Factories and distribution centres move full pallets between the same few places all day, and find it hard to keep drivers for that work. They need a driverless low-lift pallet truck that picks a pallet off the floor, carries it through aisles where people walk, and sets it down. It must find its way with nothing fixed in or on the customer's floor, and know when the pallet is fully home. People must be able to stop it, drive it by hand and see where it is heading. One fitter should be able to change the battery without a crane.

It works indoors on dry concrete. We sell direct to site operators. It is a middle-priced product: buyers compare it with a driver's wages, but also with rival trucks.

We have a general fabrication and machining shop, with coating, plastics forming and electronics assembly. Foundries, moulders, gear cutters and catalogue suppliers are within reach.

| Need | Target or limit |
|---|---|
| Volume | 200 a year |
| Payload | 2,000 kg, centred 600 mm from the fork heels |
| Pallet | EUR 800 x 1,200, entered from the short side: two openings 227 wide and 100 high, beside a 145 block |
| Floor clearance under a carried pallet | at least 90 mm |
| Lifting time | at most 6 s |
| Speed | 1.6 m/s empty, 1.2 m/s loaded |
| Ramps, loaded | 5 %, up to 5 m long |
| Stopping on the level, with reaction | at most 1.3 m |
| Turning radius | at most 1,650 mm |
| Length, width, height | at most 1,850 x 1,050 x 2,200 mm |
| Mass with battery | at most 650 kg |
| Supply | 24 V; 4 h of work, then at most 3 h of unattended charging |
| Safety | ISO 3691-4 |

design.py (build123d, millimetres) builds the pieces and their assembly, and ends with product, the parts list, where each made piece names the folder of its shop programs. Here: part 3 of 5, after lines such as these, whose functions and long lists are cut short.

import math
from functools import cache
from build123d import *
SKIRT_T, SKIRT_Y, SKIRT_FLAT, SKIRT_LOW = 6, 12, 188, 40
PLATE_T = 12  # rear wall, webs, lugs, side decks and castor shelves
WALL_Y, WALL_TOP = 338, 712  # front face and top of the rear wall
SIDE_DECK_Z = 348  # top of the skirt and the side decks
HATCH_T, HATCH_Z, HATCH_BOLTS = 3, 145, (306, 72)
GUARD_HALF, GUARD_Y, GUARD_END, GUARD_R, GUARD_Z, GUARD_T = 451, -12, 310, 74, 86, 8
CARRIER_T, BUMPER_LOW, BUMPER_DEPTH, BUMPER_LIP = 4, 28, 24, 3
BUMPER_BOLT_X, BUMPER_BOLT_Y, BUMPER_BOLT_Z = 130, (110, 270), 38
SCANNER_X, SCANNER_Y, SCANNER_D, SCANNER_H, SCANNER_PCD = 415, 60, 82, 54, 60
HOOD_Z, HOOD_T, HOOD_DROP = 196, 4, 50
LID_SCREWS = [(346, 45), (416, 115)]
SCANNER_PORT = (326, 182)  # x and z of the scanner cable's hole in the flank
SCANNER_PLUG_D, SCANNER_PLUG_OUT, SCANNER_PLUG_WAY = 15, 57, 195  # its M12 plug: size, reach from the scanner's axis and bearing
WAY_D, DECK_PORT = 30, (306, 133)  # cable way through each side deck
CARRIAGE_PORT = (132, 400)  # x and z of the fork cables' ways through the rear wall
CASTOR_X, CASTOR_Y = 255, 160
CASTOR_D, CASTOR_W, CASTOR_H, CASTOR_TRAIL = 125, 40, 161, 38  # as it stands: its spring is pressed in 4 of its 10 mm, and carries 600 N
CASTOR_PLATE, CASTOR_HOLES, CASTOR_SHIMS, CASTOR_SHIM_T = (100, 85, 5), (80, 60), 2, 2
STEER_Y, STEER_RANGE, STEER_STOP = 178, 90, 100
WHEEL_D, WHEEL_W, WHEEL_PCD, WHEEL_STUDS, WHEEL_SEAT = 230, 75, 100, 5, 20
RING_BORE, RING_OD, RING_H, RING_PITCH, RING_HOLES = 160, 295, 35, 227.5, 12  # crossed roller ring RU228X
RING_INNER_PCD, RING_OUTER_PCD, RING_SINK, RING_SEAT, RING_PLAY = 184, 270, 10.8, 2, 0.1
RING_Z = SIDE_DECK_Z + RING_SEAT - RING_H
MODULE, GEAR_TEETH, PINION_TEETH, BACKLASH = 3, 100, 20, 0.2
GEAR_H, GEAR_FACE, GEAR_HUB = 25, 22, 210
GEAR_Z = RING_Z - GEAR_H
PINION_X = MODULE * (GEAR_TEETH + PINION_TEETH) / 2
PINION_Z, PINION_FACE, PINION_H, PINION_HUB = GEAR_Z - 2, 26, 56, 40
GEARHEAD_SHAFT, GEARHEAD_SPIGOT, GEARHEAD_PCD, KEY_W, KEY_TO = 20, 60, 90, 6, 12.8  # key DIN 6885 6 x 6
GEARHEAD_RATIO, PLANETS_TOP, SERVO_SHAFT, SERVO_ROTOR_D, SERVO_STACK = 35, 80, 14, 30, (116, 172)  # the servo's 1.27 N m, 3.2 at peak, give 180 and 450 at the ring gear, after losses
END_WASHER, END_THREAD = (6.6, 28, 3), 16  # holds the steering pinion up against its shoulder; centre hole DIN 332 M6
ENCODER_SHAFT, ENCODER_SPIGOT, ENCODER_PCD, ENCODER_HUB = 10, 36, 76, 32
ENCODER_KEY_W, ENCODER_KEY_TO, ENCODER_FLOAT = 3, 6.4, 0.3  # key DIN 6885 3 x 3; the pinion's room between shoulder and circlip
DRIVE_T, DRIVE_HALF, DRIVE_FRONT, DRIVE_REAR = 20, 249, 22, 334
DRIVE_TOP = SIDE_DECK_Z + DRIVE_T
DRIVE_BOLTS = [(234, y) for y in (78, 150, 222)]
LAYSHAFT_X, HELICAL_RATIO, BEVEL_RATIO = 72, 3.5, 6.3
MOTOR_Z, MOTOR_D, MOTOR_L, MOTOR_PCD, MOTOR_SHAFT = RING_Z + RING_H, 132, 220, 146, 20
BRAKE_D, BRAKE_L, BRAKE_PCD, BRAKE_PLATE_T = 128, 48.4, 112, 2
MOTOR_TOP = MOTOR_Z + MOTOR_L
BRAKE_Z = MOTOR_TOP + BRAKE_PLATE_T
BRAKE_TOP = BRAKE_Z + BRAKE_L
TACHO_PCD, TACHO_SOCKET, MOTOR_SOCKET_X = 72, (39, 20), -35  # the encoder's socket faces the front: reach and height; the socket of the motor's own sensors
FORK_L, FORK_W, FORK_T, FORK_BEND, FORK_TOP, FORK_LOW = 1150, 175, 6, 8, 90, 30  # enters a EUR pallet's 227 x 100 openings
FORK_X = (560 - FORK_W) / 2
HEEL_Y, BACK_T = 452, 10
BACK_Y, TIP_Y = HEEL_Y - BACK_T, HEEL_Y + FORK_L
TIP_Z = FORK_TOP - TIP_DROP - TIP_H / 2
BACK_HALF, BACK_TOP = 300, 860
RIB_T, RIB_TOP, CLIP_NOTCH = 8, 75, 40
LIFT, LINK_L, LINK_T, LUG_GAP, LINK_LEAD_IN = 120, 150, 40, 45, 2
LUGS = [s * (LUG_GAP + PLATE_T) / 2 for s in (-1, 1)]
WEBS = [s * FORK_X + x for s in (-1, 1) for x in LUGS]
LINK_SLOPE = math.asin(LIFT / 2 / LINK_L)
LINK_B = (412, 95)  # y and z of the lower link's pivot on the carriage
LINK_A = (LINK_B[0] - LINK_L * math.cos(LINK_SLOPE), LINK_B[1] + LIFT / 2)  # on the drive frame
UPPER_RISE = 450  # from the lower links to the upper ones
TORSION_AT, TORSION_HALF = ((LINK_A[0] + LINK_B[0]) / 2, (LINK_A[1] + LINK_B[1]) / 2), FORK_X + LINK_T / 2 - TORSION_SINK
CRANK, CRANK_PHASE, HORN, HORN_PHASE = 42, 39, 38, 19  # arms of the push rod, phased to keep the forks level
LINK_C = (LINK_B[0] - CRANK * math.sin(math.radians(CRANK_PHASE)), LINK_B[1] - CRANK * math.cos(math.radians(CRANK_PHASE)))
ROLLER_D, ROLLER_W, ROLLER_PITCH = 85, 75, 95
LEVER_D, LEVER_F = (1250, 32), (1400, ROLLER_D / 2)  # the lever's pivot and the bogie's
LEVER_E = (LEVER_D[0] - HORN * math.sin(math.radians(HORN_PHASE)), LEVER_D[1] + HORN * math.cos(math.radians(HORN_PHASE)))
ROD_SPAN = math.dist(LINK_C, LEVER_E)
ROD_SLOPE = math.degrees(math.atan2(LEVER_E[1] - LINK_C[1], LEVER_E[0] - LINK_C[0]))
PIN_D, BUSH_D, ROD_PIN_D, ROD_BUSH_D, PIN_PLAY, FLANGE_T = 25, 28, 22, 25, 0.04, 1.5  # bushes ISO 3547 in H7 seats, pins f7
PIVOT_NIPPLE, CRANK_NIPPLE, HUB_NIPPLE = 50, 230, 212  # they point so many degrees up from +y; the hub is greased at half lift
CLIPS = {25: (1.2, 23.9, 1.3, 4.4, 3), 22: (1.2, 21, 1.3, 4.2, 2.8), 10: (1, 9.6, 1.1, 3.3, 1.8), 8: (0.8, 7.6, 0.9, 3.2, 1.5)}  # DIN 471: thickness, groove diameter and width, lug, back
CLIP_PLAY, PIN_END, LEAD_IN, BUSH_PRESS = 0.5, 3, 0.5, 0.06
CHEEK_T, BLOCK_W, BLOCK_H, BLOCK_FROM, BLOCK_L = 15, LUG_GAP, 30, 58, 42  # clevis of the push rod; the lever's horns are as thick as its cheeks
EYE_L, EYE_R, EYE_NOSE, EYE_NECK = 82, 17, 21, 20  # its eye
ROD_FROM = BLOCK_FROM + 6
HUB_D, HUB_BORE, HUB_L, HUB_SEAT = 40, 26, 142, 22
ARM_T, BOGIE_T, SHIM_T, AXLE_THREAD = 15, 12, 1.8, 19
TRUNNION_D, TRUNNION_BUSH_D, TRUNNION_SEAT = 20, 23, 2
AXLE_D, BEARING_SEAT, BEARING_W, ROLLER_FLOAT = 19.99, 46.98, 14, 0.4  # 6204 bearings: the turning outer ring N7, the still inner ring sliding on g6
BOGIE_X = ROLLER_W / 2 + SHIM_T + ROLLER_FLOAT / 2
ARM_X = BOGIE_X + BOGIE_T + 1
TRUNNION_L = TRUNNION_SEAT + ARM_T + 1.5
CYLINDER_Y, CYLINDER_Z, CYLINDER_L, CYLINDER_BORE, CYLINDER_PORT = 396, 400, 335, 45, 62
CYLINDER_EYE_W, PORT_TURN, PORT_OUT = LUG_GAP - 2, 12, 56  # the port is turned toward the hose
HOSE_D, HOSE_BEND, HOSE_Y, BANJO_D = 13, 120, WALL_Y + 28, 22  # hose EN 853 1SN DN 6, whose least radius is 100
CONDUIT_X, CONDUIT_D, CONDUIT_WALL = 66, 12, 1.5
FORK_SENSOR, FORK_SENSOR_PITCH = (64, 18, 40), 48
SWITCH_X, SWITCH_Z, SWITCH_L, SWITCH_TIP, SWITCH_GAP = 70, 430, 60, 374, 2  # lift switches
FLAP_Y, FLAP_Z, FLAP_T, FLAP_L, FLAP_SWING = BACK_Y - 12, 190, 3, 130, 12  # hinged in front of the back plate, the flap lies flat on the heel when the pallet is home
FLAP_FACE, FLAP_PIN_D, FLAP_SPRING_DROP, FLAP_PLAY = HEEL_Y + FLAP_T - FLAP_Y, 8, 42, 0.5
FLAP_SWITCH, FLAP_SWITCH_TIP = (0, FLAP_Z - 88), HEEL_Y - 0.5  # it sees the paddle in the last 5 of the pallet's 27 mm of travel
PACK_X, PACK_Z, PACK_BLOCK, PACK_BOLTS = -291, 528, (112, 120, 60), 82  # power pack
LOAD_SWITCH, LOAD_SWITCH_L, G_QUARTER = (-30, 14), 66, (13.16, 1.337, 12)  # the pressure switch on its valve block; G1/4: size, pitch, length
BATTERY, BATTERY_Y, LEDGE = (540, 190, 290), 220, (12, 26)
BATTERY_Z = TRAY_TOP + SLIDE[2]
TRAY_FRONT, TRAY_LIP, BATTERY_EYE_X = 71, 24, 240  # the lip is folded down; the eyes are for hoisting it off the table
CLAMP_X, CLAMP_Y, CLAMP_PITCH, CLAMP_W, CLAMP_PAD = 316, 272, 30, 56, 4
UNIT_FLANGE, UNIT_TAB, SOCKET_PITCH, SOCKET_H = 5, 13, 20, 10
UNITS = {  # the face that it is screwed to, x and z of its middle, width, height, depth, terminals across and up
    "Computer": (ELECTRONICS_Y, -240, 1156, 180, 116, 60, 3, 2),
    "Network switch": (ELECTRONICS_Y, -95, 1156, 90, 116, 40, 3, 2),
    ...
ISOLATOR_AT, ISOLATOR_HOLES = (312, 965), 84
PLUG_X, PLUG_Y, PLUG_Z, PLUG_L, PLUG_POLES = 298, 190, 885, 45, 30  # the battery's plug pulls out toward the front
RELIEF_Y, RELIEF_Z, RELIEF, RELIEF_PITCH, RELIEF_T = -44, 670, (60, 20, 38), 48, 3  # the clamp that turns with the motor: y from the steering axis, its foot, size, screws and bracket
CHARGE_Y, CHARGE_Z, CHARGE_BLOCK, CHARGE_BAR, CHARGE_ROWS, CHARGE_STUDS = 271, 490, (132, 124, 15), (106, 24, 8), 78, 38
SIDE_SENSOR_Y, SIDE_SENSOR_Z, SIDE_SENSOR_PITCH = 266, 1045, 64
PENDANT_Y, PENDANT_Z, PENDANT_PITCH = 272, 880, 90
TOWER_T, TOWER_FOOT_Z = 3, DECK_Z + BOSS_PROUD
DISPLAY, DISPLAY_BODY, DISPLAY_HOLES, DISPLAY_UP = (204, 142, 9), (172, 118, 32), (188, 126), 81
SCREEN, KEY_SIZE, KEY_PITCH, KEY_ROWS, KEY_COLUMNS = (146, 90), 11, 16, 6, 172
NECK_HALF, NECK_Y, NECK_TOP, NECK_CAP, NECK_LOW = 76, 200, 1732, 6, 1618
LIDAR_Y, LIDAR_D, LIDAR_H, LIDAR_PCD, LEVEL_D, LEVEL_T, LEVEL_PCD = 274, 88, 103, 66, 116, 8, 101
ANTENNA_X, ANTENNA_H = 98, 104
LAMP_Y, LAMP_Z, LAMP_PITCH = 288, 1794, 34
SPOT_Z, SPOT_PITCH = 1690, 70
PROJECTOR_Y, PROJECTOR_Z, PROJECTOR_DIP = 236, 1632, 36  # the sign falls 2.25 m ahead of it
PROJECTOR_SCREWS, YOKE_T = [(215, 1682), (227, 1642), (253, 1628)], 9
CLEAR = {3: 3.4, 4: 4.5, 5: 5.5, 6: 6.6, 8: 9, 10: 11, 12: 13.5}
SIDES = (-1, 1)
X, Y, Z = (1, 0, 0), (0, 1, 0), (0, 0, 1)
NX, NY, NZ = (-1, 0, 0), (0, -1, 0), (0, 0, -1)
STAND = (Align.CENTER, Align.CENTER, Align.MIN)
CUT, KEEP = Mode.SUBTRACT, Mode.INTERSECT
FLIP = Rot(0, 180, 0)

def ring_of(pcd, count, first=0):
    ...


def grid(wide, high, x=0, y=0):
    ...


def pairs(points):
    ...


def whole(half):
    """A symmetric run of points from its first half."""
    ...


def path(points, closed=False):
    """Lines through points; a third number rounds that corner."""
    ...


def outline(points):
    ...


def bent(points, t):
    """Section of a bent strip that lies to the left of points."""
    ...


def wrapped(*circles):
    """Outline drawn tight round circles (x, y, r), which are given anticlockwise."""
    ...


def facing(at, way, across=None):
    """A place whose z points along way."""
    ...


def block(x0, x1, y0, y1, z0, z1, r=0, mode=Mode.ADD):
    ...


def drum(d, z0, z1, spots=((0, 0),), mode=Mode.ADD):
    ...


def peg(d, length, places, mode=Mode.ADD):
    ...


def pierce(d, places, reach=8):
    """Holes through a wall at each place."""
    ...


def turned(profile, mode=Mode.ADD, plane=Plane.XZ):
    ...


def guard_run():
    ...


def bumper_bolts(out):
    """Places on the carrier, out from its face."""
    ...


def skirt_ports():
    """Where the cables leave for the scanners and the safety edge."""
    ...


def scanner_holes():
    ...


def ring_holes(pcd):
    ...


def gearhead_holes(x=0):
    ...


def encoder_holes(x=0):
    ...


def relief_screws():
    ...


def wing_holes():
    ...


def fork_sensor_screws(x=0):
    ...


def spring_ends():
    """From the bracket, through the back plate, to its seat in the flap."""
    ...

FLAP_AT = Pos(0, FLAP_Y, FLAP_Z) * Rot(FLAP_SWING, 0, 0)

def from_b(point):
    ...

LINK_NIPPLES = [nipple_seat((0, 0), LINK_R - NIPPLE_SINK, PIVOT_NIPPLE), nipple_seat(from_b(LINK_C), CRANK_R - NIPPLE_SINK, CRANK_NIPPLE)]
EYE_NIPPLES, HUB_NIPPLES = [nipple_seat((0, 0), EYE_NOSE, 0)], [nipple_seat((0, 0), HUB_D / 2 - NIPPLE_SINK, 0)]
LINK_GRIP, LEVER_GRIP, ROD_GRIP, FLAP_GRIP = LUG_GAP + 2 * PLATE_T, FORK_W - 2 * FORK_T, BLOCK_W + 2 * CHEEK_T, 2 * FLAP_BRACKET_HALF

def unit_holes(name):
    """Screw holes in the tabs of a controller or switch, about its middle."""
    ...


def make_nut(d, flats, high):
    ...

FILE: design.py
# ================================================================ bought units of the running gear
def slewing_ring(outer):
    p, h, c = RING_PITCH / 2, 9.9, RING_H / 2
    with BuildPart() as ring:
        if outer:  # the V is the rollers' track
            turned([(p + 0.25, 0), (RING_OD / 2 - 1, 0), (RING_OD / 2, 1), (RING_OD / 2, RING_H - 1), (RING_OD / 2 - 1, RING_H), (p + 0.25, RING_H), (p + 0.25, c + h), (p + 0.25 + h, c), (p + 0.25, c - h)])
        else:
            turned([(RING_BORE / 2 + 1, 0), (p - 0.25, 0), (p - 0.25, c - h), (p, c - h), (p + h, c), (p, c + h), (p - 0.25, c + h), (p - 0.25, RING_H), (RING_BORE / 2, RING_H), (RING_BORE / 2, 1)])
        holes = ring_holes(RING_OUTER_PCD if outer else RING_INNER_PCD)
        drum(CLEAR[10], 0, RING_H, holes, CUT)
        drum(17.5, *((0, RING_SINK) if outer else (RING_H - RING_SINK, RING_H)), holes, CUT)
    return ring.part


@cache
def make_slewing_outer():
    return slewing_ring(True)


@cache
def make_slewing_inner():
    return slewing_ring(False)


AXLE = Plane((0, 0, WHEEL_D / 2), Y, NZ)  # its y is the wheel's axis
MESH_Z, PINION_R = WHEEL_D + 11, LAYSHAFT_X / (1 + HELICAL_RATIO)
BEVEL_R = 11


def gearbox_shafts(play):
    """Sections of the input, lay and output shafts with their gears, or of the rooms that they run in."""
    g, foot = 2 * play, WHEEL_D / 2 + 54
    wheel_r, face = LAYSHAFT_X - PINION_R - 0.25, LAYSHAFT_X + BEVEL_R + 0.5
    driver = [(0, MESH_Z - g), (PINION_R + g, MESH_Z - g), (PINION_R + g, MESH_Z + 20 - g), (22 + g, MESH_Z + 20 - g), (22 + g, GEAR_Z + 8 + g), (17 + play, GEAR_Z + 8 + g), (17 + play, MOTOR_Z - 6), (0, MOTOR_Z - 6)]
    layshaft = [(0, foot - g), (BEVEL_R + g, foot - g), (BEVEL_R + g, foot + 22), (15 + play, foot + 22), (15 + play, MESH_Z - g), (wheel_r + g, MESH_Z - g), (wheel_r + g, MESH_Z + 18 + g), (10 + play, MESH_Z + 18 + g), (10 + play, MESH_Z + 36 + g), (0, MESH_Z + 36 + g)]
    crown = [(BEVEL_R * BEVEL_RATIO + 3 + g, face - g), (BEVEL_R * BEVEL_RATIO + 3 + g, face + 14 + g)]
    output = [(0, WHEEL_SEAT + 16), (22.5 + play, WHEEL_SEAT + 16), (22.5 + play, face - g), *crown, (17.5 + play, face + 14 + g), (17.5 + play, face + 30 + g), (0, face + 30 + g)]
    return driver, layshaft, output


@cache
def make_gearbox_case():
    driver, layshaft, output = gearbox_shafts(0.1)
    near, far = WHEEL_W / 2 + 7, 122
    with BuildPart() as case:
        turned([(0, near), (80, near, 8), (80, far - 16, 10), (50, far, 4), (0, far)], plane=AXLE)  # bevel housing
        block(near, far - 14, -42, 42, WHEEL_D / 2, MESH_Z, 16)
        extrude(Pos(0, 0, WHEEL_D + 4) * wrapped((0, 0, GEAR_HUB / 2), (LAYSHAFT_X, 0, 66)), GEAR_Z - WHEEL_D - 7, Z)  # helical housing
        drum(GEAR_HUB, GEAR_Z - 3, GEAR_Z)
        turned([(0, GEAR_Z), (RING_BORE / 2 - 0.03, GEAR_Z), (RING_BORE / 2 - 0.03, MOTOR_Z - 1), (RING_BORE / 2 - 1, MOTOR_Z), (0, MOTOR_Z)])  # spigot in the slewing ring
        drum(80, MOTOR_Z - 6, MOTOR_Z, mode=CUT)
        turned(driver, CUT)
        turned(layshaft, CUT, Plane.XZ.shift_origin((LAYSHAFT_X, 0, 0)))
        turned(output, CUT, AXLE)
        drum(10, GEAR_Z - 22, GEAR_Z, ring_holes(RING_INNER_PCD), CUT)
        drum(6, MOTOR_Z - 16, MOTOR_Z, ring_of(MOTOR_PCD, 4, 45), CUT)
    return case.part


@cache
def make_gearbox_input():
    with BuildPart() as shaft:
        turned(gearbox_shafts(0)[0])
        drum(MOTOR_SHAFT, MOTOR_Z - 40, MOTOR_Z, mode=CUT)
        block(0, KEY_TO, -KEY_W / 2, KEY_W / 2, MOTOR_Z - 40, MOTOR_Z, mode=CUT)
    return shaft.part


@cache
def make_gearbox_layshaft():
    with BuildPart() as shaft:
        turned(gearbox_shafts(0)[1])
    return shaft.part


def wheel_studs(x):
    return [facing((x, y, WHEEL_D / 2 + z), NX) for y, z in ring_of(WHEEL_PCD, WHEEL_STUDS, 90)]

@cache
def make_gearbox_output():
    with BuildPart() as shaft:
        turned(gearbox_shafts(0)[2], plane=AXLE)
        turned([(0, WHEEL_SEAT - 10), (29, WHEEL_SEAT - 10), (29.95, WHEEL_SEAT - 9), (29.95, WHEEL_SEAT), (64, WHEEL_SEAT), (64, WHEEL_SEAT + 16), (0, WHEEL_SEAT + 16)], plane=AXLE)
        peg(12, 27, wheel_studs(WHEEL_SEAT))
    return shaft.part


@cache
def make_wheel_rim():
    half, r = WHEEL_W / 2, WHEEL_D / 2 - 22
    with BuildPart() as rim:
        turned([(30, WHEEL_SEAT - 12), (r - 9, WHEEL_SEAT - 12, 6), (r - 7, -half), (r, -half), (r, half), (r - 7, half), (r - 9, WHEEL_SEAT, 6), (30, WHEEL_SEAT)], plane=AXLE)
        pierce(CLEAR[12], wheel_studs(WHEEL_SEAT), 14)
    return rim.part


@cache
def make_wheel_tyre():
    half, r = WHEEL_W / 2, WHEEL_D / 2
    with BuildPart() as tyre:
        turned([(r - 22, -half), (r, -half + 2, 6), (r, half - 2, 6), (r - 22, half)], plane=AXLE)
    return tyre.part


@cache
def make_motor_stator():
    r = MOTOR_D / 2
    with BuildPart() as motor:
        turned([(10.1, -5), (39.95, -5), (39.95, 0), (80, 0), (80, 10), (r, 10, 2), (r, MOTOR_L, 2), (10.1, MOTOR_L), (10.1, MOTOR_L - 30), (38.5, MOTOR_L - 30), (38.5, 30), (10.1, 30)])
        for z in range(40, MOTOR_L - 60, 20):  # cooling grooves
            turned([(r - 3, z), (r + 1, z), (r + 1, z + 8), (r - 3, z + 8)], CUT)
        block(-42, 42, -r - 28, -r + 10, MOTOR_L - 62, MOTOR_L - 16, 5)  # terminal box
        drum(8, MOTOR_L - 16, MOTOR_L - 4, [(x, -r - 16) for x in (MOTOR_SOCKET_X, -SOCKET_PITCH, 0, SOCKET_PITCH)])
        drum(CLEAR[6], 0, 10, ring_of(MOTOR_PCD, 4, 45), CUT)
        drum(6, MOTOR_L - 16, MOTOR_L, ring_of(BRAKE_PCD, 3, 90), CUT)
    return motor.part


@cache
def make_motor_rotor():
    with BuildPart() as rotor:
        drum(MOTOR_SHAFT, -38, MOTOR_L + 26)
        drum(76, 30.5, MOTOR_L - 30.5)
        drum(12, MOTOR_L + 26, MOTOR_L + BRAKE_PLATE_T + BRAKE_L + 26)
        for z in (-36, MOTOR_L + BRAKE_PLATE_T + 1):  # keys for the gearbox and the brake
            block(0, KEY_TO - 0.3, -KEY_W / 2, KEY_W / 2, z, z + 20)
    return rotor.part


@cache
def make_brake_body():
    screws = ring_of(BRAKE_PCD, 3, 90)
    with BuildPart() as body:
        turned([(17.5, 9.1), (BRAKE_D / 2, 9.1), (BRAKE_D / 2, BRAKE_L - 1.3), (BRAKE_D / 2 - 1.3, BRAKE_L), (17.5, BRAKE_L)])
        drum(10, 0, 10, screws)
        drum(6.4, 0, BRAKE_L, screws, CUT)
        drum(4, BRAKE_L - 10, BRAKE_L, ring_of(TACHO_PCD, 2), CUT)
    return body.part


@cache
def make_brake_plate():  # the disc rubs on this, and spares the motor's aluminium end shield
    with BuildPart() as plate:
        drum(BRAKE_D, 0, BRAKE_PLATE_T)
        drum(50, 0, BRAKE_PLATE_T, mode=CUT)
        drum(6.4, 0, BRAKE_PLATE_T, ring_of(BRAKE_PCD, 3, 90), CUT)
    return plate.part


@cache
def make_brake_disc():
    with BuildPart() as disc:
        drum(BRAKE_PCD - 12, 0.05, 9.05)
        drum(34, 0.05, 21.5)
        drum(MOTOR_SHAFT, 0, 22, mode=CUT)
        block(0, KEY_TO, -KEY_W / 2, KEY_W / 2, 0, 22, mode=CUT)
    return disc.part


@cache
def make_speed_encoder():
    with BuildPart() as encoder:
        block(-TACHO_PCD / 2 - 7, TACHO_PCD / 2 + 7, -14, 14, 0, 3, 6)
        turned([(0, 0), (29, 0), (29, 38, 3), (0, 38)])
        peg(12, TACHO_SOCKET[0], [facing((0, 0, TACHO_SOCKET[1]), NY)])
        drum(12.1, 0, 28, mode=CUT)
        drum(CLEAR[4], 0, 3, ring_of(TACHO_PCD, 2), CUT)
    return encoder.part


@cache
def make_steering_motor():
    with BuildPart() as motor:
        block(-40, 40, -40, 40, 0, 10, 6)
        drum(GEARHEAD_SPIGOT - 0.05, -DRIVE_T, 0)  # its output bearings reach down to the pinion
        drum(76, 10, 98)  # planetary head
        block(-30, 30, -30, 30, 98, 222, 7)
        peg(14, 12, [facing((0, -30, z), NY) for z in (178, 206)])
        drum(GEARHEAD_SHAFT + 0.1, -DRIVE_T, 30, mode=CUT)
        drum(56, 30, PLANETS_TOP, mode=CUT)
        drum(SERVO_SHAFT + 0.1, PLANETS_TOP, SERVO_STACK[1] + 32, mode=CUT)
        drum(SERVO_ROTOR_D + 1, SERVO_STACK[0] - 0.2, SERVO_STACK[1] + 0.2, mode=CUT)  # the stator's bore
        drum(CLEAR[6], 0, 10, gearhead_holes(), CUT)
    return motor.part


@cache
def make_steering_rotor():
    with BuildPart() as rotor:
        drum(SERVO_SHAFT, PLANETS_TOP + 0.2, SERVO_STACK[1] + 30)  # from the sun wheel to the resolver
        drum(SERVO_ROTOR_D, *SERVO_STACK)
    return rotor.part


@cache
def make_steering_shaft():
    low = PINION_Z - DRIVE_TOP + 1
    with BuildPart() as shaft:
        drum(GEARHEAD_SHAFT, low, 30.2)
        drum(GEARHEAD_SHAFT + 10, PINION_Z + PINION_H - DRIVE_TOP, -DRIVE_T - 0.5)  # shoulder
        drum(55, 30.2, PLANETS_TOP - 0.2)  # planet carrier
        block(0, KEY_TO - 0.3, -KEY_W / 2, KEY_W / 2, low + 4, low + 49)
        drum(6, low, low + END_THREAD, mode=CUT)
    return shaft.part


@cache
def make_angle_encoder():
    with BuildPart() as encoder:
        block(-33, 33, -33, 33, 0, 6, 5)
        drum(ENCODER_SPIGOT - 0.05, -DRIVE_T, 0)
        turned([(0, 6), (29, 6), (29, 58, 3), (0, 58)])
        drum(12, 58, 68)
        drum(ENCODER_SHAFT + 0.1, -DRIVE_T, 20, mode=CUT)
        drum(40, 20, 26, mode=CUT)
        drum(CLEAR[5], 0, 6, encoder_holes(), CUT)
    return encoder.part


@cache
def make_encoder_shaft():
    seat, (t, groove, wide, *_) = PINION_Z - DRIVE_TOP, CLIPS[ENCODER_SHAFT]
    r, end = ENCODER_SHAFT / 2, seat - t - PIN_END
    with BuildPart() as shaft:
        turned([(0, end), (r - LEAD_IN, end), (r, end + LEAD_IN), (r, seat - t), (groove / 2, seat - t), (groove / 2, seat - t + wide), (r, seat - t + wide), (r, 20.2), (0, 20.2)])
        drum(ENCODER_SHAFT + 8, seat + PINION_H + ENCODER_FLOAT, -DRIVE_T - 0.5)  # shoulder
        drum(38, 20.2, 25.8)  # code disc
        block(0, ENCODER_KEY_TO - 0.2, -ENCODER_KEY_W / 2, ENCODER_KEY_W / 2, seat + 6, seat + 42)
    return shaft.part


@cache
def make_castor_plate():
    wide, long, t = CASTOR_PLATE
    with BuildPart() as plate:
        block(-wide / 2, wide / 2, -long / 2, long / 2, -t, 0, 8)
        turned([(0, -t), (30, -t), (30, -t - 6), (7, -t - 6), (7, -t - 18.2), (11, -t - 18.2), (11, -t - 21), (0, -t - 21)])  # ball race and king pin
        drum(CLEAR[8], -t, 0, grid(*CASTOR_HOLES), CUT)
    return plate.part


CASTOR_AXLE = facing((0, CASTOR_TRAIL, CASTOR_D / 2 - CASTOR_H), X)


@cache
def make_castor_fork():
    top, half, axle = -CASTOR_PLATE[2] - 6.1, CASTOR_W / 2 + 3, CASTOR_D / 2 - CASTOR_H
    with BuildPart() as fork:
        extrude(Plane.XZ * bent(whole([(half + 4, axle - 20), (half + 4, top - 7, 9)]), 4), 80, both=True)
        extrude(Plane.YZ * wrapped((-56, top - 10, 10), (-30, axle + 30, 14), (24, top - 10, 10)), 40, both=True, mode=KEEP)
        for s in SIDES:  # swinging arms, from the spring past their pivot to the axle
            extrude(Plane.YZ.offset(s * half) * wrapped((-58, axle + 22, 8), (CASTOR_TRAIL, axle, 15), (-30, axle + 30, 14)), 4, (s, 0, 0))
        block(-half, half, -64, -34, axle + 18, axle + 26)
        drum(30, axle + 26, top - 7, [(0, -49)])  # spring
        block(-half, half, -60, -28, top - 7, top - 3)
        drum(62, top - 7, top)
        drum(36, top - 12, top - 7)
        drum(14.2, top - 13, top, mode=CUT)
        peg(12, 2 * half + 8, [CASTOR_AXLE * Pos(0, 0, -half - 4)])  # axle bolt and nut
        for s in SIDES:
            with BuildSketch(Plane(CASTOR_AXLE).offset(s * (half + 4))):
                RegularPolygon(9, 6, major_radius=False)
            extrude(amount=s * 5)
    return fork.part


@cache
def make_castor_wheel():
    half, r = CASTOR_W / 2, CASTOR_D / 2
    side = [(6.05, half + 2.7), (16, half + 2.7), (16, half - 2), (r - 14, half - 2), (r - 13, half), (r, half, 6)]
    with BuildPart() as wheel:
        turned([*[(p[0], -p[1], *p[2:]) for p in side], *side[::-1]], plane=Plane(CASTOR_AXLE.position, Y, NZ))
    return wheel.part


@cache
def make_load_roller():  # seats for 6204 bearings
    half, r = ROLLER_W / 2, ROLLER_D / 2
    side = [(20, half - BEARING_W), (BEARING_SEAT / 2, half - BEARING_W), (BEARING_SEAT / 2, half), (r, half, 4)]
    with BuildPart() as roller:
        turned([*[(p[0], -p[1], *p[2:]) for p in side], *side[::-1]])
    return roller.part


def cylinder_eye(z, way):
    half, lead = CYLINDER_EYE_W / 2, LINK_LEAD_IN
    turned([(0, -half), (24 - lead, -half), (24, lead - half), (24, half - lead), (24 - lead, half), (0, half)], plane=Plane((0, 0, z), Y, NZ))
    block(lead - half, half - lead, -18, 18, *sorted((z, z + way * 32)))
    pierce(PIN_D + 0.1, [facing((0, 0, z), X)], LUG_GAP)


@cache
def make_cylinder_barrel():
    with BuildPart() as barrel:
        turned([(0, 31), (26, 31), (28, 33), (28, 274), (26, 276), (15.05, 276), (15.05, 88 + LIFT), (CYLINDER_BORE / 2, 88 + LIFT), (CYLINDER_BORE / 2, 52), (0, 52)])
        cylinder_eye(0, 1)
        peg(22, PORT_OUT - 24, [Rot(0, 0, PORT_TURN) * facing((-24, 0, CYLINDER_PORT), NX)])  # G1/4 port with its hose-burst valve
    return barrel.part


@cache
def make_cylinder_rod():
    with BuildPart() as rod:
        drum(CYLINDER_BORE - 0.1, 52, 88)
        drum(30, 88, CYLINDER_L - 30)
        cylinder_eye(CYLINDER_L, -1)
    return rod.part


@cache
def make_power_pack():  # the middle of its valve block's back is the origin
    wide, deep, high = PACK_BLOCK
    axis = Plane.XZ.shift_origin((0, 0, 0)).offset(deep / 2 + 2)
    with BuildPart() as pack:
        block(-wide / 2, wide / 2, -deep, 0, -high / 2, high / 2, 4)
        turned([(0, -high / 2), (56, -high / 2), (56, -146, 12), (0, -146)], plane=axis)  # tank
        turned([(0, high / 2), (56, high / 2), (56, 178, 8), (0, 178)], plane=axis)  # motor
        block(-34, 34, -deep - 22, -deep + 20, 110, 160, 5)  # its contactor
        peg(8, 12, [facing((s * SOCKET_PITCH, -deep - 22, 135), NY) for s in SIDES])
        peg(34, 48, [facing((24, -deep, 0), NY)])  # lowering valve
        peg(20, 18, [facing((LOAD_SWITCH[0], -deep, -17), NY)])  # relief valve
        peg(G_QUARTER[0], G_QUARTER[2] + 2, [facing((LOAD_SWITCH[0], -deep, LOAD_SWITCH[1]), Y)], CUT)  # gauge port, on the cylinder's side of the check valve
        peg(BANJO_D, PLATE_T + 26, [facing((0, 0, 0), Y)])  # G1/4 port with its banjo
        peg(10, 20, [facing((s * PACK_BOLTS / 2, 0, 0), NY) for s in SIDES], CUT)
    return pack.part


@cache
def make_pressure_switch():  # G1/4 with a seal in its face
    with BuildPart() as switch:
        turned([(0, -G_QUARTER[2]), (G_QUARTER[0] / 2 - 1, -G_QUARTER[2]), (G_QUARTER[0] / 2, 1 - G_QUARTER[2]), (G_QUARTER[0] / 2, 0), (10.5, 0), (10.5, LOAD_SWITCH_L - 12, 2), (6, LOAD_SWITCH_L - 12), (6, LOAD_SWITCH_L), (0, LOAD_SWITCH_L)])
        add(make_nut(20, 22, 12))
    return switch.part


@cache
def make_proximity_switch():  # its face is the origin
    with BuildPart() as switch:
        turned([(0, 0), (5.5, 0), (6, -0.5), (6, 8 - SWITCH_L), (4.5, 8 - SWITCH_L), (4.5, -SWITCH_L), (0, -SWITCH_L)])
    return switch.part


@cache
def make_fork_sensor():  # the point of its face midway between the screw holes is the origin
    wide, high, deep = FORK_SENSOR
    with BuildPart() as sensor:
        block(-wide / 2, wide / 2, -deep, 0, 7 - high, 7, 3)
        peg(5, 10, [facing((s * FORK_SENSOR_PITCH / 2, 0, 0), NY) for s in SIDES], CUT)
    return sensor.part


# ================================================================ bought electrics
def sockets(name):
    across, up = UNITS[name][6:]
    return {(i, j): ((i - (across - 1) / 2) * SOCKET_PITCH, (j - (up - 1) / 2) * SOCKET_PITCH) for i in range(across) for j in range(up)}


@cache
def make_unit(name):  # a cased controller or switch with screw tabs; each terminal or socket is drawn as a plain boss
    wide, high, deep = UNITS[name][3:6]
    with BuildPart() as unit:
        block(-wide / 2, wide / 2, -high / 2 - UNIT_TAB, high / 2 + UNIT_TAB, 0, UNIT_FLANGE, 4)
        block(-wide / 2, wide / 2, -high / 2, high / 2, UNIT_FLANGE, deep, 4)
        for x in range(max(40, UNITS[name][6] * SOCKET_PITCH // 2), wide // 2 - 4, 10):  # cooling fins
            for s in SIDES:
                block(s * x, s * (x + 5), -high / 2, high / 2, deep - 10, deep, mode=CUT)
        drum(13, deep, deep + SOCKET_H, sockets(name).values())
        drum(CLEAR[5], 0, UNIT_FLANGE, unit_holes(name), CUT)
    return unit.part


BATTERY_TAPS = [*grid(CHARGE_STUDS, 40, CHARGE_Y, BATTERY_Z + 100), (BATTERY_Y - 50, BATTERY_Z + 80)]  # plug-in sockets: charge minus, its pilot, charge plus, its pilot, CAN


@cache
def make_battery():
    wide, deep, high = BATTERY
    with BuildPart() as battery:
        block(-wide / 2, wide / 2, -deep / 2, deep / 2, 0, high, 6)
        block(-wide / 2 - LEDGE[0], wide / 2 + LEDGE[0], -deep / 2 + 3, deep / 2 - 3, 0, LEDGE[1], 2)  # ledges for the clamps
        for s in SIDES:  # the clamps lie between these lugs, which keep it from sliding
            y = CLAMP_Y - BATTERY_Y + s * (CLAMP_W / 2 + 5.7)
            block(-wide / 2 - LEDGE[0], wide / 2 + LEDGE[0], y - 5, y + 5, LEDGE[1], LEDGE[1] + 10)
        for s in SIDES:  # grips
            block(s * 170 - 55, s * 170 + 55, -deep / 2, 20 - deep / 2, high - 70, high - 40, mode=CUT)
        for s in SIDES:  # lifting eyes
            extrude(Plane.XZ * outline([(s * BATTERY_EYE_X + x, high + z, *r) for x, z, *r in whole([(19, 0), (19, 34, 16)])]), 4, both=True)
            pierce(20, [facing((s * BATTERY_EYE_X, 0, high + 17), Y)])
        mouth, level = PLUG_Y - BATTERY_Y, PLUG_Z - BATTERY_Z
        block(wide / 2, PLUG_X + 16, mouth, mouth + 42, level - 32, level + 32)  # socket
        block(PLUG_X - 10, PLUG_X + 10, mouth, mouth + 24, level - 25, level + 25, mode=CUT)
        block(PLUG_X - 10.6, PLUG_X + 10.6, mouth + 13, mouth + 17, level - 9, level + 9, mode=CUT)
        peg(13, SOCKET_H, [facing((wide / 2, y - BATTERY_Y, z - BATTERY_Z), X) for y, z in BATTERY_TAPS])
    return battery.part


@cache
def make_battery_plug():
    with BuildPart() as plug:
        block(-10, 10, 0, 24, -25, 25)
        block(-10.5, 10.5, 13, 16, -8, 8)  # detents
        block(-13, 13, -PLUG_L, 0, -28, 28, 2)
    return plug.part


@cache
def make_isolator():
    with BuildPart() as switch:
        block(-27, 27, -30, 30, -38, 0, 5)
        block(-32, 32, -50, 50, 0, UNIT_FLANGE, 8)
        drum(44, UNIT_FLANGE, 16)
        block(-22, 22, -5, 5, 16, 30, 3)
        drum(10, -50, -38, [(s * (ISOLATOR_AT[0] - PLUG_X), 0) for s in SIDES])
        drum(CLEAR[5], 0, UNIT_FLANGE, [(0, s * ISOLATOR_HOLES / 2) for s in SIDES], CUT)
    return switch.part


@cache
def make_horn():
    with BuildPart() as horn:
        block(-10, 10, -50, 10, 0, 2, 5)
        with Locations((0, -52)):
            Cone(30, 34, 24, align=STAND)
        drum(CLEAR[6], 0, 2, mode=CUT)
    return horn.part


@cache
def make_safety_edge():
    low, lip, high = BUMPER_LOW, BUMPER_BOLT_Z + 9, GUARD_Z - 1
    section = [(0, low), (0, high), (-BUMPER_DEPTH, high - 3, 14), (-BUMPER_DEPTH, lip + 3, 14), (-BUMPER_LIP, lip), (-BUMPER_LIP, low)]
    with BuildPart() as edge:
        sweep(Plane.XZ.offset(-GUARD_END) * Pos(-GUARD_HALF, 0) * outline(section), path(guard_run()))
        pierce(CLEAR[6], bumper_bolts(0), 4)
    return edge.part


@cache
def make_scanner():  # hangs from its top face
    with BuildPart() as scanner:
        turned([(0, 0), (SCANNER_D / 2, 0, 2), (SCANNER_D / 2, -SCANNER_H, 5), (0, -SCANNER_H)])
        peg(SCANNER_PLUG_D, SCANNER_PLUG_OUT, [Rot(0, 0, SCANNER_PLUG_WAY) * facing((0, 0, SCANNER_PORT[1] - HOOD_Z - HOOD_T), X)])  # socket and plug
        drum(5, -10, 0, [(x - SCANNER_X, y - SCANNER_Y) for x, y in scanner_holes()], CUT)
    return scanner.part


@cache
def make_scanner_optics():
    with BuildPart() as optics:
        turned([(0, -SCANNER_H), (29, -SCANNER_H), (33, -SCANNER_H - 32), (33, -SCANNER_H - 40, 3), (0, -SCANNER_H - 40)])
    return optics.part


@cache
def make_side_sensor():
    with BuildPart() as sensor:
        block(-26, 26, -47, 47, 0, 38, 5)
        fillet(sensor.edges().group_by(Axis.Z)[-1], 3)
        block(-18, 18, -38, 38, 36.5, 38, 3, CUT)  # window
        drum(5, 0, 10, [(0, s * SIDE_SENSOR_PITCH / 2) for s in SIDES], CUT)
    return sensor.part


@cache
def make_pendant():  # for driving by hand, in its cradle
    with BuildPart() as pendant:
        block(-34, 34, -75, 75, 0, 30, 12)
        fillet(pendant.edges().group_by(Axis.Z)[-1], 6)
        drum(13, 30, 33, [*grid(26, 24, 0, -38), *grid(26, 24, 0, 8)[::2]])
        drum(28, 30, 40, [(0, 46)])  # its stop button
        drum(5, 0, 10, [(0, s * PENDANT_PITCH / 2) for s in SIDES], CUT)
    return pendant.part


def operator(collar):
    """The part of a 22 mm control that passes through the deck."""
    turned([(0, -20), (10.4, -20), (11, -19), (11, -17.5), (10.4, -17.5), (10.4, -15.5), (11, -15.5), (11, 0), (14.75, 0), (14.75, collar, 1.5), (0, collar)])


@cache
def make_stop_body():
    with BuildPart() as body:
        operator(11)
    return body.part


@cache
def make_stop_head():
    with BuildPart() as head:
        turned([(0, 11), (9, 11), (9, 20), (20, 20, 1.5), (20, 39, 9), (0, 39)])
    return head.part


@cache
def make_push_button():
    with BuildPart() as button:
        operator(11)
        drum(22, 11, 14)
    return button.part


@cache
def make_key_switch():
    with BuildPart() as switch:
        operator(9)
        drum(19, 9, 10.5)
        extrude(Plane.XZ * outline(whole([(4, 10), (4, 22), (12, 22, 4), (12, 42, 7)])), 1, both=True)
    return switch.part


@cache
def make_pendant_plug():  # socket and plug
    with BuildPart() as plug:
        operator(4)
        turned([(0, 4), (13, 4), (13, 24, 1), (10, 24), (10, 48), (6, 54), (5, 66), (0, 66)])
    return plug.part


@cache
def make_operator_nut():
    with BuildPart() as nut:
        drum(29, 0, 6)
        drum(2.8, 0, 6, ring_of(29, 12), CUT)
        drum(22, 0, 6, mode=CUT)
    return nut.part


@cache
def make_contact_block():  # clips on the operator's end
    with BuildPart() as contacts:
        block(-15, 15, -15, 15, -24, -14, 2)
        block(-10, 10, -19, 19, -47, -24, 1)
        turned([(0, -20), (11.05, -20), (11.05, -17.5), (10.5, -17.5), (10.5, -16.6), (11.05, -15.6), (11.05, -14), (0, -14)], CUT)
    return contacts.part


@cache
def make_display():
    wide, high, t = DISPLAY
    with BuildPart() as display:
        block(-wide / 2, wide / 2, -high / 2, high / 2, 0, t, 7)
        chamfer(display.edges().group_by(Axis.Z)[-1], 2)
        block(-DISPLAY_BODY[0] / 2, DISPLAY_BODY[0] / 2, -DISPLAY_BODY[1] / 2, DISPLAY_BODY[1] / 2, -DISPLAY_BODY[2], 0, 3)
        block(-SCREEN[0] / 2, SCREEN[0] / 2, -SCREEN[1] / 2, SCREEN[1] / 2, t - 2, t, mode=CUT)
        with BuildSketch(Plane.XY.offset(t)):  # a column of keys on each side
            with GridLocations(KEY_COLUMNS, KEY_PITCH, 2, KEY_ROWS):
                RectangleRounded(KEY_SIZE + 3, KEY_SIZE, 2)
        extrude(amount=1.5)
        drum(CLEAR[4], 0, t, grid(*DISPLAY_HOLES), CUT)
    return display.part


@cache
def make_display_glass():
    with BuildPart() as glass:
        block(-SCREEN[0] / 2, SCREEN[0] / 2, -SCREEN[1] / 2, SCREEN[1] / 2, DISPLAY[2] - 2, DISPLAY[2] - 0.5)
    return glass.part


@cache
def make_lidar():
    r = LIDAR_D / 2
    with BuildPart() as lidar:
        turned([(0, 0), (r, 0), (r, 28), (20, 28), (20, LIDAR_H - 13), (r, LIDAR_H - 13), (r, LIDAR_H, 5), (0, LIDAR_H)])
        drum(4, 0, 10, ring_of(LIDAR_PCD, 4, 45), CUT)
    return lidar.part


@cache
def make_lidar_window():
    with BuildPart() as glass:
        drum(LIDAR_D - 1, 28, LIDAR_H - 13)
        drum(LIDAR_D - 7, 28, LIDAR_H - 13, mode=CUT)
    return glass.part


@cache
def make_antenna():
    with BuildPart() as antenna:
        turned([(0, -11), (4, -11), (4, 0), (6.5, 0), (6.5, 8), (4.5, 12), (3.2, ANTENNA_H, 2), (0, ANTENNA_H)])
    return antenna.part


@cache
def make_signal_lamp():
    with BuildPart() as lamp:
        block(-26, 26, -30, 30, 0, 14, 10)
        fillet(lamp.edges().group_by(Axis.Z)[-1], 6)
        drum(4, 0, 8, [(0, s * LAMP_PITCH / 2) for s in SIDES], CUT)
    return lamp.part


@cache
def make_blue_lamp():
    with BuildPart() as lamp:
        block(-56, 56, -36, 36, 0, 40, 12)
        fillet(lamp.edges().group_by(Axis.Z)[-1], 4)
        block(-40, 40, -20, 18, 36, 40, 14, CUT)
        drum(5, 0, 10, [(s * SPOT_PITCH / 2, 12) for s in SIDES], CUT)
    return lamp.part


@cache
def make_blue_lens():
    with BuildPart() as lens:
        block(-40, 40, -20, 18, 36, 44, 14)
        fillet(lens.edges().group_by(Axis.Z)[-1], 3.5)
    return lens.part


PROJECTOR_AT = Pos(0, PROJECTOR_Y, PROJECTOR_Z) * Rot(90 + PROJECTOR_DIP, 0, 0)


def yoke_holes():
    return [PROJECTOR_AT.inverse() * facing((s * (NECK_HALF - TOWER_T), y, z), (-s, 0, 0)) for s in SIDES for y, z in PROJECTOR_SCREWS]


@cache
def make_projector():  # throws the warning sign on the floor
    half = NECK_HALF - TOWER_T
    with BuildPart() as projector:
        turned([(0, -28), (33, -28, 4), (33, 28, 2), (27, 28), (20, 44, 18), (0, 44)])
        peg(16, 2 * half - YOKE_T, [facing((YOKE_T / 2 - half, 0, 0), X)])
        for s in SIDES:  # its yoke lies inside the neck's cheeks
            extrude(PROJECTOR_AT.inverse() * Pos(s * (half - YOKE_T / 2), 0) * (Plane.YZ * wrapped(*[(y, z, 7) for y, z in PROJECTOR_SCREWS])), YOKE_T / 2, both=True)
        peg(5, YOKE_T, yoke_holes(), CUT)
    return projector.part


# ================================================================ where the copies stand, what joins them, and the order of assembly
AT, BODIES, JOINS, JOINTS, LOOPS = {}, {"frame": []}, [], [], []
HAND = {-1: "left", 1: "right"}
UPPER_A, UPPER_B = ((y, z + UPPER_RISE) for y, z in (LINK_A, LINK_B))
CYLINDER_FOOT, CYLINDER_TOP = (CYLINDER_Y, CYLINDER_Z), (CYLINDER_Y, CYLINDER_Z + CYLINDER_L)
STEER_AT = Pos(0, STEER_Y, 0)
GASKET_T = 1


def copies(name, places, body="frame"):
    places, first = places if isinstance(places, list) else [places], len(AT.setdefault(name, []))
    AT[name] += places
    names = [f"{name}-{first + k + 1}" for k in range(len(places))]
    BODIES.setdefault(body, []).extend(names)
    return names


def both(z):
    """Places of a level plate on the left and on the right."""
    return [Pos(0, 0, z) * FLIP, Pos(0, 0, z)]


def join(kind, names, *others):
    """Each of names to the others; lists of the same length pair off."""
    for other in others:
        JOINS.extend([name, other[k * len(other) // len(names)], kind] for k, name in enumerate(names))


def put(names, way=Z, travel=120):
    return [{"put": names, "from": [round(v, 4) for v in way], "travel": travel}]


def axially(names, travel=40, sense=1):
    """Each copy comes in along its own axis."""
    ways = {}
    for copy in names:
        name, number = copy.rsplit("-", 1)
        ways.setdefault(tuple(round(sense * v, 4) + 0 for v in AT[name][int(number) - 1].z_axis.direction), []).append(copy)
    return [step for way, found in ways.items() for step in put(found, way, travel)]


def aside(name, steps, way, travel):
    """Built apart, then brought in as one."""
    return [{"group": name, "steps": steps}, *put([f"@{name}"], way, travel)]


def steered(names, *moves):
    return [{"put": names, "path": [list(move) for move in moves]}]


def screws(name, places, body="frame", then=None):
    """Screws that go straight in, each with a locking patch on its thread; then: their further way out of a narrow place."""
    steps = axially(copies(name, places, body), int(name.rsplit("x", 1)[1]) + 5)
    return [moved for step in steps for moved in steered(step["put"], Vector(step["from"]) * step["travel"], then)] if then else steps


def rivet_nuts(name, places, sheets):
    nuts = copies(name, places)
    join("crimp", nuts, sheets)  # set by folding its neck
    return axially(nuts, 20)


def joint(name, on, at, axis=X, kind="hinge", **more):
    JOINTS.append({"name": name, "type": kind, "on": on, "moves": name, "at": list(at), "axis": list(axis), **more})


def loop(first, second, at):
    LOOPS.append({"between": [first, second], "at": list(at), "axis": list(X)})


def pinned(name, d, grip, at, body, way, travel=None):
    """A pin across the truck, pushed in from way, and its two circlips."""
    shaft = copies(name, facing(at, X), body)
    clips = copies(f"Circlip {d}", [facing(Vector(at) + (s * (grip / 2 + CLIP_PLAY), 0, 0), (s, 0, 0)) for s in SIDES], body)
    join("snap", clips, shaft)
    return [*put(shaft, (way, 0, 0), travel or grip + 8), *axially(clips, 6)]


def bushed(name, piece, spots, half, body):
    """A flanged bush pressed into each side of each bore."""
    bushes = copies(name, [facing((x + s * half, y, z), (s, 0, 0)) for x, y, z in spots for s in SIDES], body)
    join("press", bushes, piece)
    return axially(bushes, 25)


def greased(at, seats, body):
    return axially(copies("Grease nipple", [at * seat for seat in seats], body), 10)


def drive_frame():
    wall, skirt = copies("Rear wall", Pos(0, WALL_Y)), copies("Skirt", Pos())
    outer, inner = copies("Outer web", [Pos(x, 0) for x in WEBS[::3]]), copies("Inner web", [Pos(x, 0) for x in WEBS[1:3]])
    webs, lugs = [*outer, *inner], copies("Cylinder lug", [Pos(x, *CYLINDER_FOOT) for x in LUGS])
    decks, shelves = copies("Side deck", both(SIDE_DECK_Z - PLATE_T / 2)), copies("Castor shelf", both(CASTOR_H + CASTOR_SHIMS * CASTOR_SHIM_T + PLATE_T / 2))
    plate, carrier = copies("Guard plate", Pos(0, 0, GUARD_Z)), copies("Bumper carrier", Pos())
    hoods, guards = copies("Scanner hood", both(HOOD_Z + HOOD_T / 2)), copies("Scanner guard", both(HOOD_Z - HOOD_DROP / 2))
    join("weld", [*skirt, *webs, *lugs, *decks], wall)  # MAG fillets throughout
    join("weld", [*decks, *shelves, *plate, *hoods], skirt)
    join("weld", decks, outer)
    join("weld", carrier, plate)
    join("weld", guards, hoods)
    return [
        *put(wall), *put(webs, NY), *put(lugs, Y), *put(skirt, NY, 340), *put(shelves, NZ, 150), *put(decks),
        *aside("guard", [*put(plate), *put(carrier, NZ)], NY, 340),
        *[step for k in (0, 1) for step in aside(f"{HAND[SIDES[k]]} hood", [*put([hoods[k]]), *put([guards[k]], NZ)], Z, 220)],
        *rivet_nuts("Long rivet nut M6", bumper_bolts(0), carrier),
    ]


def castors():
    steps = []
    for s, hand in HAND.items():
        at = Pos(s * CASTOR_X, CASTOR_Y, CASTOR_H)
        joint(f"{hand} castor", "frame", at.position, Z)
        joint(f"{hand} castor wheel", f"{hand} castor", (at * CASTOR_AXLE).position)
        for k in reversed(range(CASTOR_SHIMS)):
            steps += put(copies("Castor shim", at * Pos(0, 0, k * CASTOR_SHIM_T)), NZ, 170)
        steps += put([*copies("Castor plate", at), *copies("Castor fork", at, f"{hand} castor"), *copies("Castor wheel", at, f"{hand} castor wheel")], NZ, 170)
        steps += screws("Button screw M8x20", [at * facing((x, y, -CASTOR_PLATE[2]), NZ) for x, y in grid(*CASTOR_HOLES)], then=(0, 0, -150))
    return steps


def guards():
    ways = [*[Pos(x, y, SIDE_DECK_Z) for x, y in pairs([DECK_PORT])], *[facing((x, WALL_Y + PLATE_T, z), Y) for x, z in pairs([CARRIAGE_PORT])]]
    steps = [*axially(copies("Skirt grommet", skirt_ports()), 12), *axially(copies("Frame grommet", ways), 18)]
    steps += put(copies("Hatch", Pos(0, SKIRT_Y, HATCH_Z)), NY)
    steps += screws("Button screw M6x10", [facing((x, SKIRT_Y - HATCH_T, z), NY) for x, z in grid(*HATCH_BOLTS, 0, HATCH_Z)])
    steps += [*put(copies("Safety edge", Pos()), NY, 350), *screws("Button screw M6x20", bumper_bolts(BUMPER_LIP))]
    for (s, hand), lid in zip(HAND.items(), both(HOOD_Z + 1.5 * HOOD_T)):
        at, top = Pos(s * SCANNER_X, SCANNER_Y, HOOD_Z + HOOD_T) * Rot(0, 0, (s - 1) * (SCANNER_PLUG_WAY - 90)), HOOD_Z + 2 * HOOD_T
        hung = [*put([*copies("Scanner", at), *copies("Scanner optics", at)]), *put(copies("Scanner lid", lid)), *screws("Button screw M5x10", [Pos(s * x, y, top) for x, y in scanner_holes()])]
        steps += [*aside(f"{hand} scanner", hung, Z, 260), *screws("Button screw M4x8", [Pos(s * x, y, top) for x, y in LID_SCREWS])]
    return steps

def drive_unit():
    joint("steering", "frame", (0, STEER_Y, RING_Z), Z, range=[-STEER_STOP, STEER_STOP])
    joint("traction", "steering", (0, STEER_Y, WHEEL_D / 2))
    joint("layshaft", "steering", (LAYSHAFT_X, STEER_Y, MESH_Z), Z)
    joint("rotor", "steering", (0, STEER_Y, MOTOR_Z), Z)
    joint("steering rotor", "frame", (PINION_X, STEER_Y, DRIVE_TOP + SERVO_STACK[0]), Z)
    up = lambda z, spots=((0, 0),): [STEER_AT * Pos(x, y, z) for x, y in spots]
    steps = put(copies("Drive plate", up(SIDE_DECK_Z)))
    steps += put([*copies("Slewing outer ring", up(RING_Z)), *copies("Slewing inner ring", up(RING_Z), "steering")], NZ)
    steps += screws("Cap screw M10x40", [at * FLIP for at in up(RING_Z + RING_SINK, ring_holes(RING_OUTER_PCD))])
    for s, body, case, shaft, gear, screw, holes, flange_t in (
        (1, "steering pinion", "Steering motor", "Steering shaft", "Steering pinion", "Cap screw M6x25", gearhead_holes, 10),
        (-1, "encoder pinion", "Angle encoder", "Encoder shaft", "Encoder pinion", "Cap screw M5x16", encoder_holes, 6),
    ):
        at = STEER_AT * Pos(s * PINION_X, 0)
        meshed = at * Rot(0, 0, 90 - 90 * s + 180 / PINION_TEETH)
        joint(body, "frame", (s * PINION_X, STEER_Y, PINION_Z), Z)
        spindle, below = copies(shaft, meshed * Pos(0, 0, DRIVE_TOP), body), meshed * Pos(0, 0, PINION_Z) * FLIP
        rotor = copies("Steering rotor", at * Pos(0, 0, DRIVE_TOP), "steering rotor") if s > 0 else []
        steps += put([*copies(case, at * Pos(0, 0, DRIVE_TOP)), *spindle, *rotor])
        steps += screws(screw, up(DRIVE_TOP + flange_t, holes(s * PINION_X)))
        steps += put(copies(gear, meshed * Pos(0, 0, PINION_Z), body), NZ, 70)
        if s > 0:
            steps += [*axially(copies("End washer", below, body)), *screws("Cap screw M6x16", [below * Pos(0, 0, END_WASHER[2])], body)]
        else:
            clip = copies(f"Circlip {ENCODER_SHAFT}", below, body)
            join("snap", clip, spindle)
            steps += axially(clip, 6)
    gearbox = put([*copies("Gearbox case", STEER_AT, "steering"), *copies("Gearbox input", STEER_AT, "rotor"), *copies("Gearbox layshaft", STEER_AT * Pos(LAYSHAFT_X, 0), "layshaft"), *copies("Gearbox output", STEER_AT, "traction")])
    gearbox += put([*copies("Wheel rim", STEER_AT, "traction"), *copies("Wheel tyre", STEER_AT, "traction")], NX, 160)
    gearbox += axially(copies("Nut M12", [STEER_AT * at for at in wheel_studs(WHEEL_SEAT - 12)], "traction"))
    steps += aside("gearbox", [*gearbox, *put(copies("Ring gear", up(GEAR_Z), "steering"))], NZ, 120)
    holes = ring_holes(RING_INNER_PCD)
    steps += screws("Cap screw M10x65", up(MOTOR_Z - RING_SINK, holes[:2] + holes[4:]), "steering")
    steps += [*put(copies("Steering stop", up(MOTOR_Z), "steering")), *screws("Cap screw M10x90", up(MOTOR_Z + PLATE_T, holes[2:4]), "steering")]
    steps += put([*copies("Motor stator", up(MOTOR_Z), "steering"), *copies("Motor rotor", up(MOTOR_Z), "rotor")], Z, 300)
    steps += screws("Cap screw M6x25", up(MOTOR_Z + 10, ring_of(MOTOR_PCD, 4, 45)), "steering")
    steps += put([*copies("Brake plate", up(MOTOR_TOP), "steering"), *copies("Brake body", up(BRAKE_Z), "steering"), *copies("Brake disc", up(BRAKE_Z), "rotor")])
    rear, *front = ring_of(BRAKE_PCD, 3, 90)
    steps += screws("Cap screw M6x65", up(BRAKE_TOP, [rear]), "steering")
    steps += put(copies("Speed encoder", up(BRAKE_TOP), "steering"))
    steps += screws("Button screw M4x8", up(BRAKE_TOP + 3, ring_of(TACHO_PCD, 2)), "steering")
    steps += [*put(copies("Lead bracket", up(BRAKE_TOP), "steering")), *screws("Cap screw M6x65", up(BRAKE_TOP + RELIEF_T, front), "steering")]
    steps += [*put(copies("Strain relief", up(RELIEF_Z, [(0, RELIEF_Y)]), "steering")), *screws("Cap screw M4x40", up(RELIEF_Z + RELIEF[2] - 4, relief_screws()), "steering")]
    return [*aside("drive unit", steps, Z, 760), *screws("Cap screw M12x35", [Pos(x, y, DRIVE_TOP) for x, y in pairs(DRIVE_BOLTS)])]


def fork_frame():
    own = lambda name, places: copies(name, places, "carriage")
    back, head, flag = own("Back plate", Pos()), own("Head plate", Pos(0, 0, BACK_TOP - PLATE_T)), own("Switch flag", Pos(SWITCH_X, 0, SWITCH_Z))
    webs, lugs = own("Carriage web", [Pos(x, 0) for x in WEBS]), own("Cylinder lug", [Pos(x, *CYLINDER_TOP) * Rot(180, 0, 0) for x in LUGS])
    forks, noses = (own(name, [Pos(s * FORK_X, 0) for s in SIDES]) for name in ("Fork", "Fork nose"))
    ribs = own("Fork rib", [Pos(s * FORK_X + k * (FORK_W / 2 - FORK_T - RIB_T / 2), 0) for s in SIDES for k in SIDES])
    conduits = own("Conduit", [facing((s * (FORK_X - CONDUIT_X), HEEL_Y, FORK_TOP - FORK_T - CONDUIT_D / 2), Y) for s in SIDES])
    bracket = own("Flap bracket", Pos())
    join("weld", [*forks, *webs, *head, *lugs, *flag, *ribs, *bracket], back)
    join("weld", [*webs, *lugs], head)
    for names in (noses, ribs, conduits, webs):
        join("weld", names, forks)
    steps = put(back)
    for k, hand in enumerate(HAND.values()):
        steps += aside(f"{hand} fork", [*put([forks[k]]), *put([noses[k]], Y), *put([conduits[k]], NZ)], NZ, 100)
    steps += [*put(ribs, NY, 960), *put(webs, NY), *put(lugs, NY), *put(head), *put(flag, NY), *put(bracket, NY)]
    steps += put(own("Fork sensor", [Pos(s * FORK_X, TIP_Y - FORK_T, TIP_Z) for s in SIDES]), NZ)
    steps += screws("Sunk screw M5x12", [at for s in SIDES for at in fork_sensor_screws(s * FORK_X)], "carriage")
    plugs = own("Blanking plug", wing_holes())
    join("snap", plugs, back)
    return [*steps, *axially(plugs, 20)]


def proximity_switches(tip, plate, spots, body):
    """Screwed through a plate toward the forks, and locked by a nut on its near face."""
    switches = copies("Proximity switch", [facing((x, tip, z), Y) for x, z in spots], body)
    return [*put(switches, NY, SWITCH_L + 5), *axially(copies("Thin nut M12x1", [facing((x, plate, z), NY) for x, z in spots], body))]


def pallet_flap():
    joint("flap", "carriage", (0, FLAP_Y, FLAP_Z), range=[-FLAP_SWING, 0])
    start, end = spring_ends()
    way = (end - start).normalized()
    steps = proximity_switches(FLAP_SWITCH_TIP, BACK_Y, [FLAP_SWITCH], "carriage")
    steps += screws("Cap screw M5x10", [facing(start, Y)], "carriage")  # its head guides the spring
    steps += put(copies("Flap spring", facing(start + way * 0.8, way), "carriage"), Y)
    return [*steps, *put(copies("Flap", FLAP_AT, "flap"), Y, 60), *pinned("Flap pin", FLAP_PIN_D, FLAP_GRIP, (0, FLAP_Y, FLAP_Z), "carriage", 1)]


def lever_swing(lift):
    """Degrees through which the levers turn down at this lift."""
    turn = LINK_SLOPE - math.asin((LIFT / 2 - lift) / LINK_L)
    crank = Vector(from_b(LINK_C)).rotate(Axis.Z, math.degrees(turn)) - Vector(from_b(LEVER_D))
    opening = math.degrees(math.acos((crank.length**2 + HORN**2 - ROD_SPAN**2) / (2 * crank.length * HORN)))
    return round(90 + HORN_PHASE + opening - math.degrees(math.atan2(crank.Y, crank.X)) % 360, 2)


def lifted(lift):
    """The floor keeps the bogies level."""
    return {"lift": lift, **{f"{hand} bogie": lever_swing(lift) for hand in HAND.values()}}


def bogie(s):
    x, (y, z), body = s * FORK_X, LEVER_F, f"{HAND[s]} bogie"
    joint(body, f"{HAND[s]} lever", (x, y, z), range=[-10, lever_swing(LIFT) + 10], after={"lift": LIFT})  # it rocks freely; the range is what lift and floor ask of it
    side = lambda k, out, at=y: facing((x + k * out, at, z), (k, 0, 0))
    steps = put(copies("Bogie plate", side(-1, BOGIE_X), body))
    centres = [y + k * ROLLER_PITCH / 2 for k in SIDES]
    steps += put(copies("Shim ring", [side(-1, BOGIE_X - SHIM_T, at) for at in centres], body), X)
    for at, which in zip(centres, ("inner", "outer")):
        wheel = f"{HAND[s]} {which} roller"
        joint(wheel, body, (x, at, z))
        roller, axle = copies("Load roller", side(1, 0, at), wheel), copies("Roller axle", side(1, 0, at), body)
        built = [*put(roller), *put(axle, X)]
        for k in SIDES:
            seat = side(k, ROLLER_W / 2 - BEARING_W, at)
            outer, inner = copies("Bearing outer ring", seat, wheel), copies("Bearing inner ring", seat, body)
            join("press", outer, roller)
            built += put([*outer, *inner], (k, 0, 0), 20)
        steps += aside(wheel, built, X, 90)
    steps += put(copies("Shim ring", [side(1, BOGIE_X - SHIM_T, at) for at in centres], body), X)
    steps += put(copies("Bogie plate", side(1, BOGIE_X), body), X)
    steps += screws("Sunk screw M10x25", [side(k, BOGIE_X + BOGIE_T, at) for k in SIDES for at in centres], body)
    trunnions = axially(copies("Trunnion", [side(k, BOGIE_X + BOGIE_T - TRUNNION_SEAT) for k in SIDES], body), 22)
    return [*aside(body, steps, Y, 150), *trunnions, *screws("Cap screw M10x30", [side(k, BOGIE_X + BOGIE_T - TRUNNION_SEAT + TRUNNION_L) for k in SIDES], body)]


def lift_shaft():
    """Both lower links, welded on the torsion tube."""
    body = "lift shaft"
    joint(body, "frame", (0, *LINK_A))
    joint("carriage", body, (0, *LINK_B))
    tube, links = copies("Torsion tube", facing((-TORSION_HALF, *TORSION_AT), X), body), copies("Lower link", [Pos(s * FORK_X, *LINK_B) for s in SIDES], body)
    join("weld", links, tube)
    steps = [*put(tube), *put(links[:1], NX, 50), *put(links[1:], X, 50)]
    for s, link in zip(SIDES, links):
        for name, spot in (("Dry bush 25", LINK_A), ("Greased bush 25", LINK_B), ("Greased bush 22", LINK_C)):
            steps += bushed(name, [link], [(s * FORK_X, *spot)], LINK_T / 2, body)
        steps += greased(Pos(s * FORK_X, *LINK_B), LINK_NIPPLES, body)
    return steps


def leg(s):
    """The push rod, lever and bogie of one fork, pinned to the lift shaft."""
    x, (rod, lever) = s * FORK_X, (f"{HAND[s]} {part}" for part in ("push rod", "lever"))
    joint(rod, "lift shaft", (x, *LINK_C))
    joint(lever, "carriage", (x, *LEVER_D))
    loop(rod, lever, (x, *LEVER_E))
    hub_at = Pos(x, *LEVER_D) * Rot(HUB_NIPPLE, 0, 0) * Rot(0, 90, 0)
    hub = copies("Lever hub", hub_at, lever)
    arms, horns = (copies(name, [Pos(x + k * out, *LEVER_D) for k in SIDES], lever) for name, out in (("Lever arm", ARM_X + ARM_T / 2), ("Lever horn", (BLOCK_W + CHEEK_T) / 2)))
    join("weld", [*arms, *horns], hub)
    steps = [*put(hub), *put(horns, X, 130), *put(arms[:1], NX), *put(arms[1:], X), *bushed("Greased bush 25", hub, [(x, *LEVER_D)], HUB_L / 2, lever), *greased(hub_at, HUB_NIPPLES, lever)]
    liners = copies("Wrapped bush", [facing((x + k * ARM_X, *LEVER_F), (k, 0, 0)) for k in SIDES], lever)
    join("press", liners, arms)
    steps += [*axially(liners, 20), *bogie(s)]
    line = Pos(x, *LINK_C) * Rot(ROD_SLOPE, 0, 0)
    way = tuple((line * facing((0, 0, 0), Y)).z_axis.direction)
    cheeks, nut = copies("Clevis cheek", [line * Pos(k * (BLOCK_W + CHEEK_T) / 2, 0) for k in SIDES], rod), copies("Clevis block", line * facing((0, BLOCK_FROM, 0), Y), rod)
    eye = copies("Rod eye", line * Pos(0, ROD_SPAN), rod)
    join("weld", cheeks, nut)
    bar = put(copies("Push rod", line * facing((0, ROD_FROM, 0), Y), rod))
    bar += put(copies("Left-hand nut", line * facing((0, ROD_SPAN - EYE_L, 0), NY), rod), way, 40)
    bar += [*put(eye, way, 30), *bushed("Greased bush 22", eye, [(x, *LEVER_E)], LINK_T / 2, rod), *greased(line * Pos(0, ROD_SPAN), EYE_NIPPLES, rod)]
    bar += put(copies("Thin nut M20x1.5", line * facing((0, BLOCK_FROM + BLOCK_L, 0), Y), rod), [-v for v in way], 60)
    bar += aside(f"{HAND[s]} clevis", [*put(nut), *put(cheeks[:1], NX), *put(cheeks[1:], X)], [-v for v in way], 50)
    steps += [*aside(rod, bar, Z, 60), *pinned("Rod pin", ROD_PIN_D, ROD_GRIP, (x, *LEVER_E), lever, s)]
    return [*aside(f"{HAND[s]} leg", steps, NZ, 80), *pinned("Rod pin", ROD_PIN_D, ROD_GRIP, (x, *LINK_C), rod, s)]
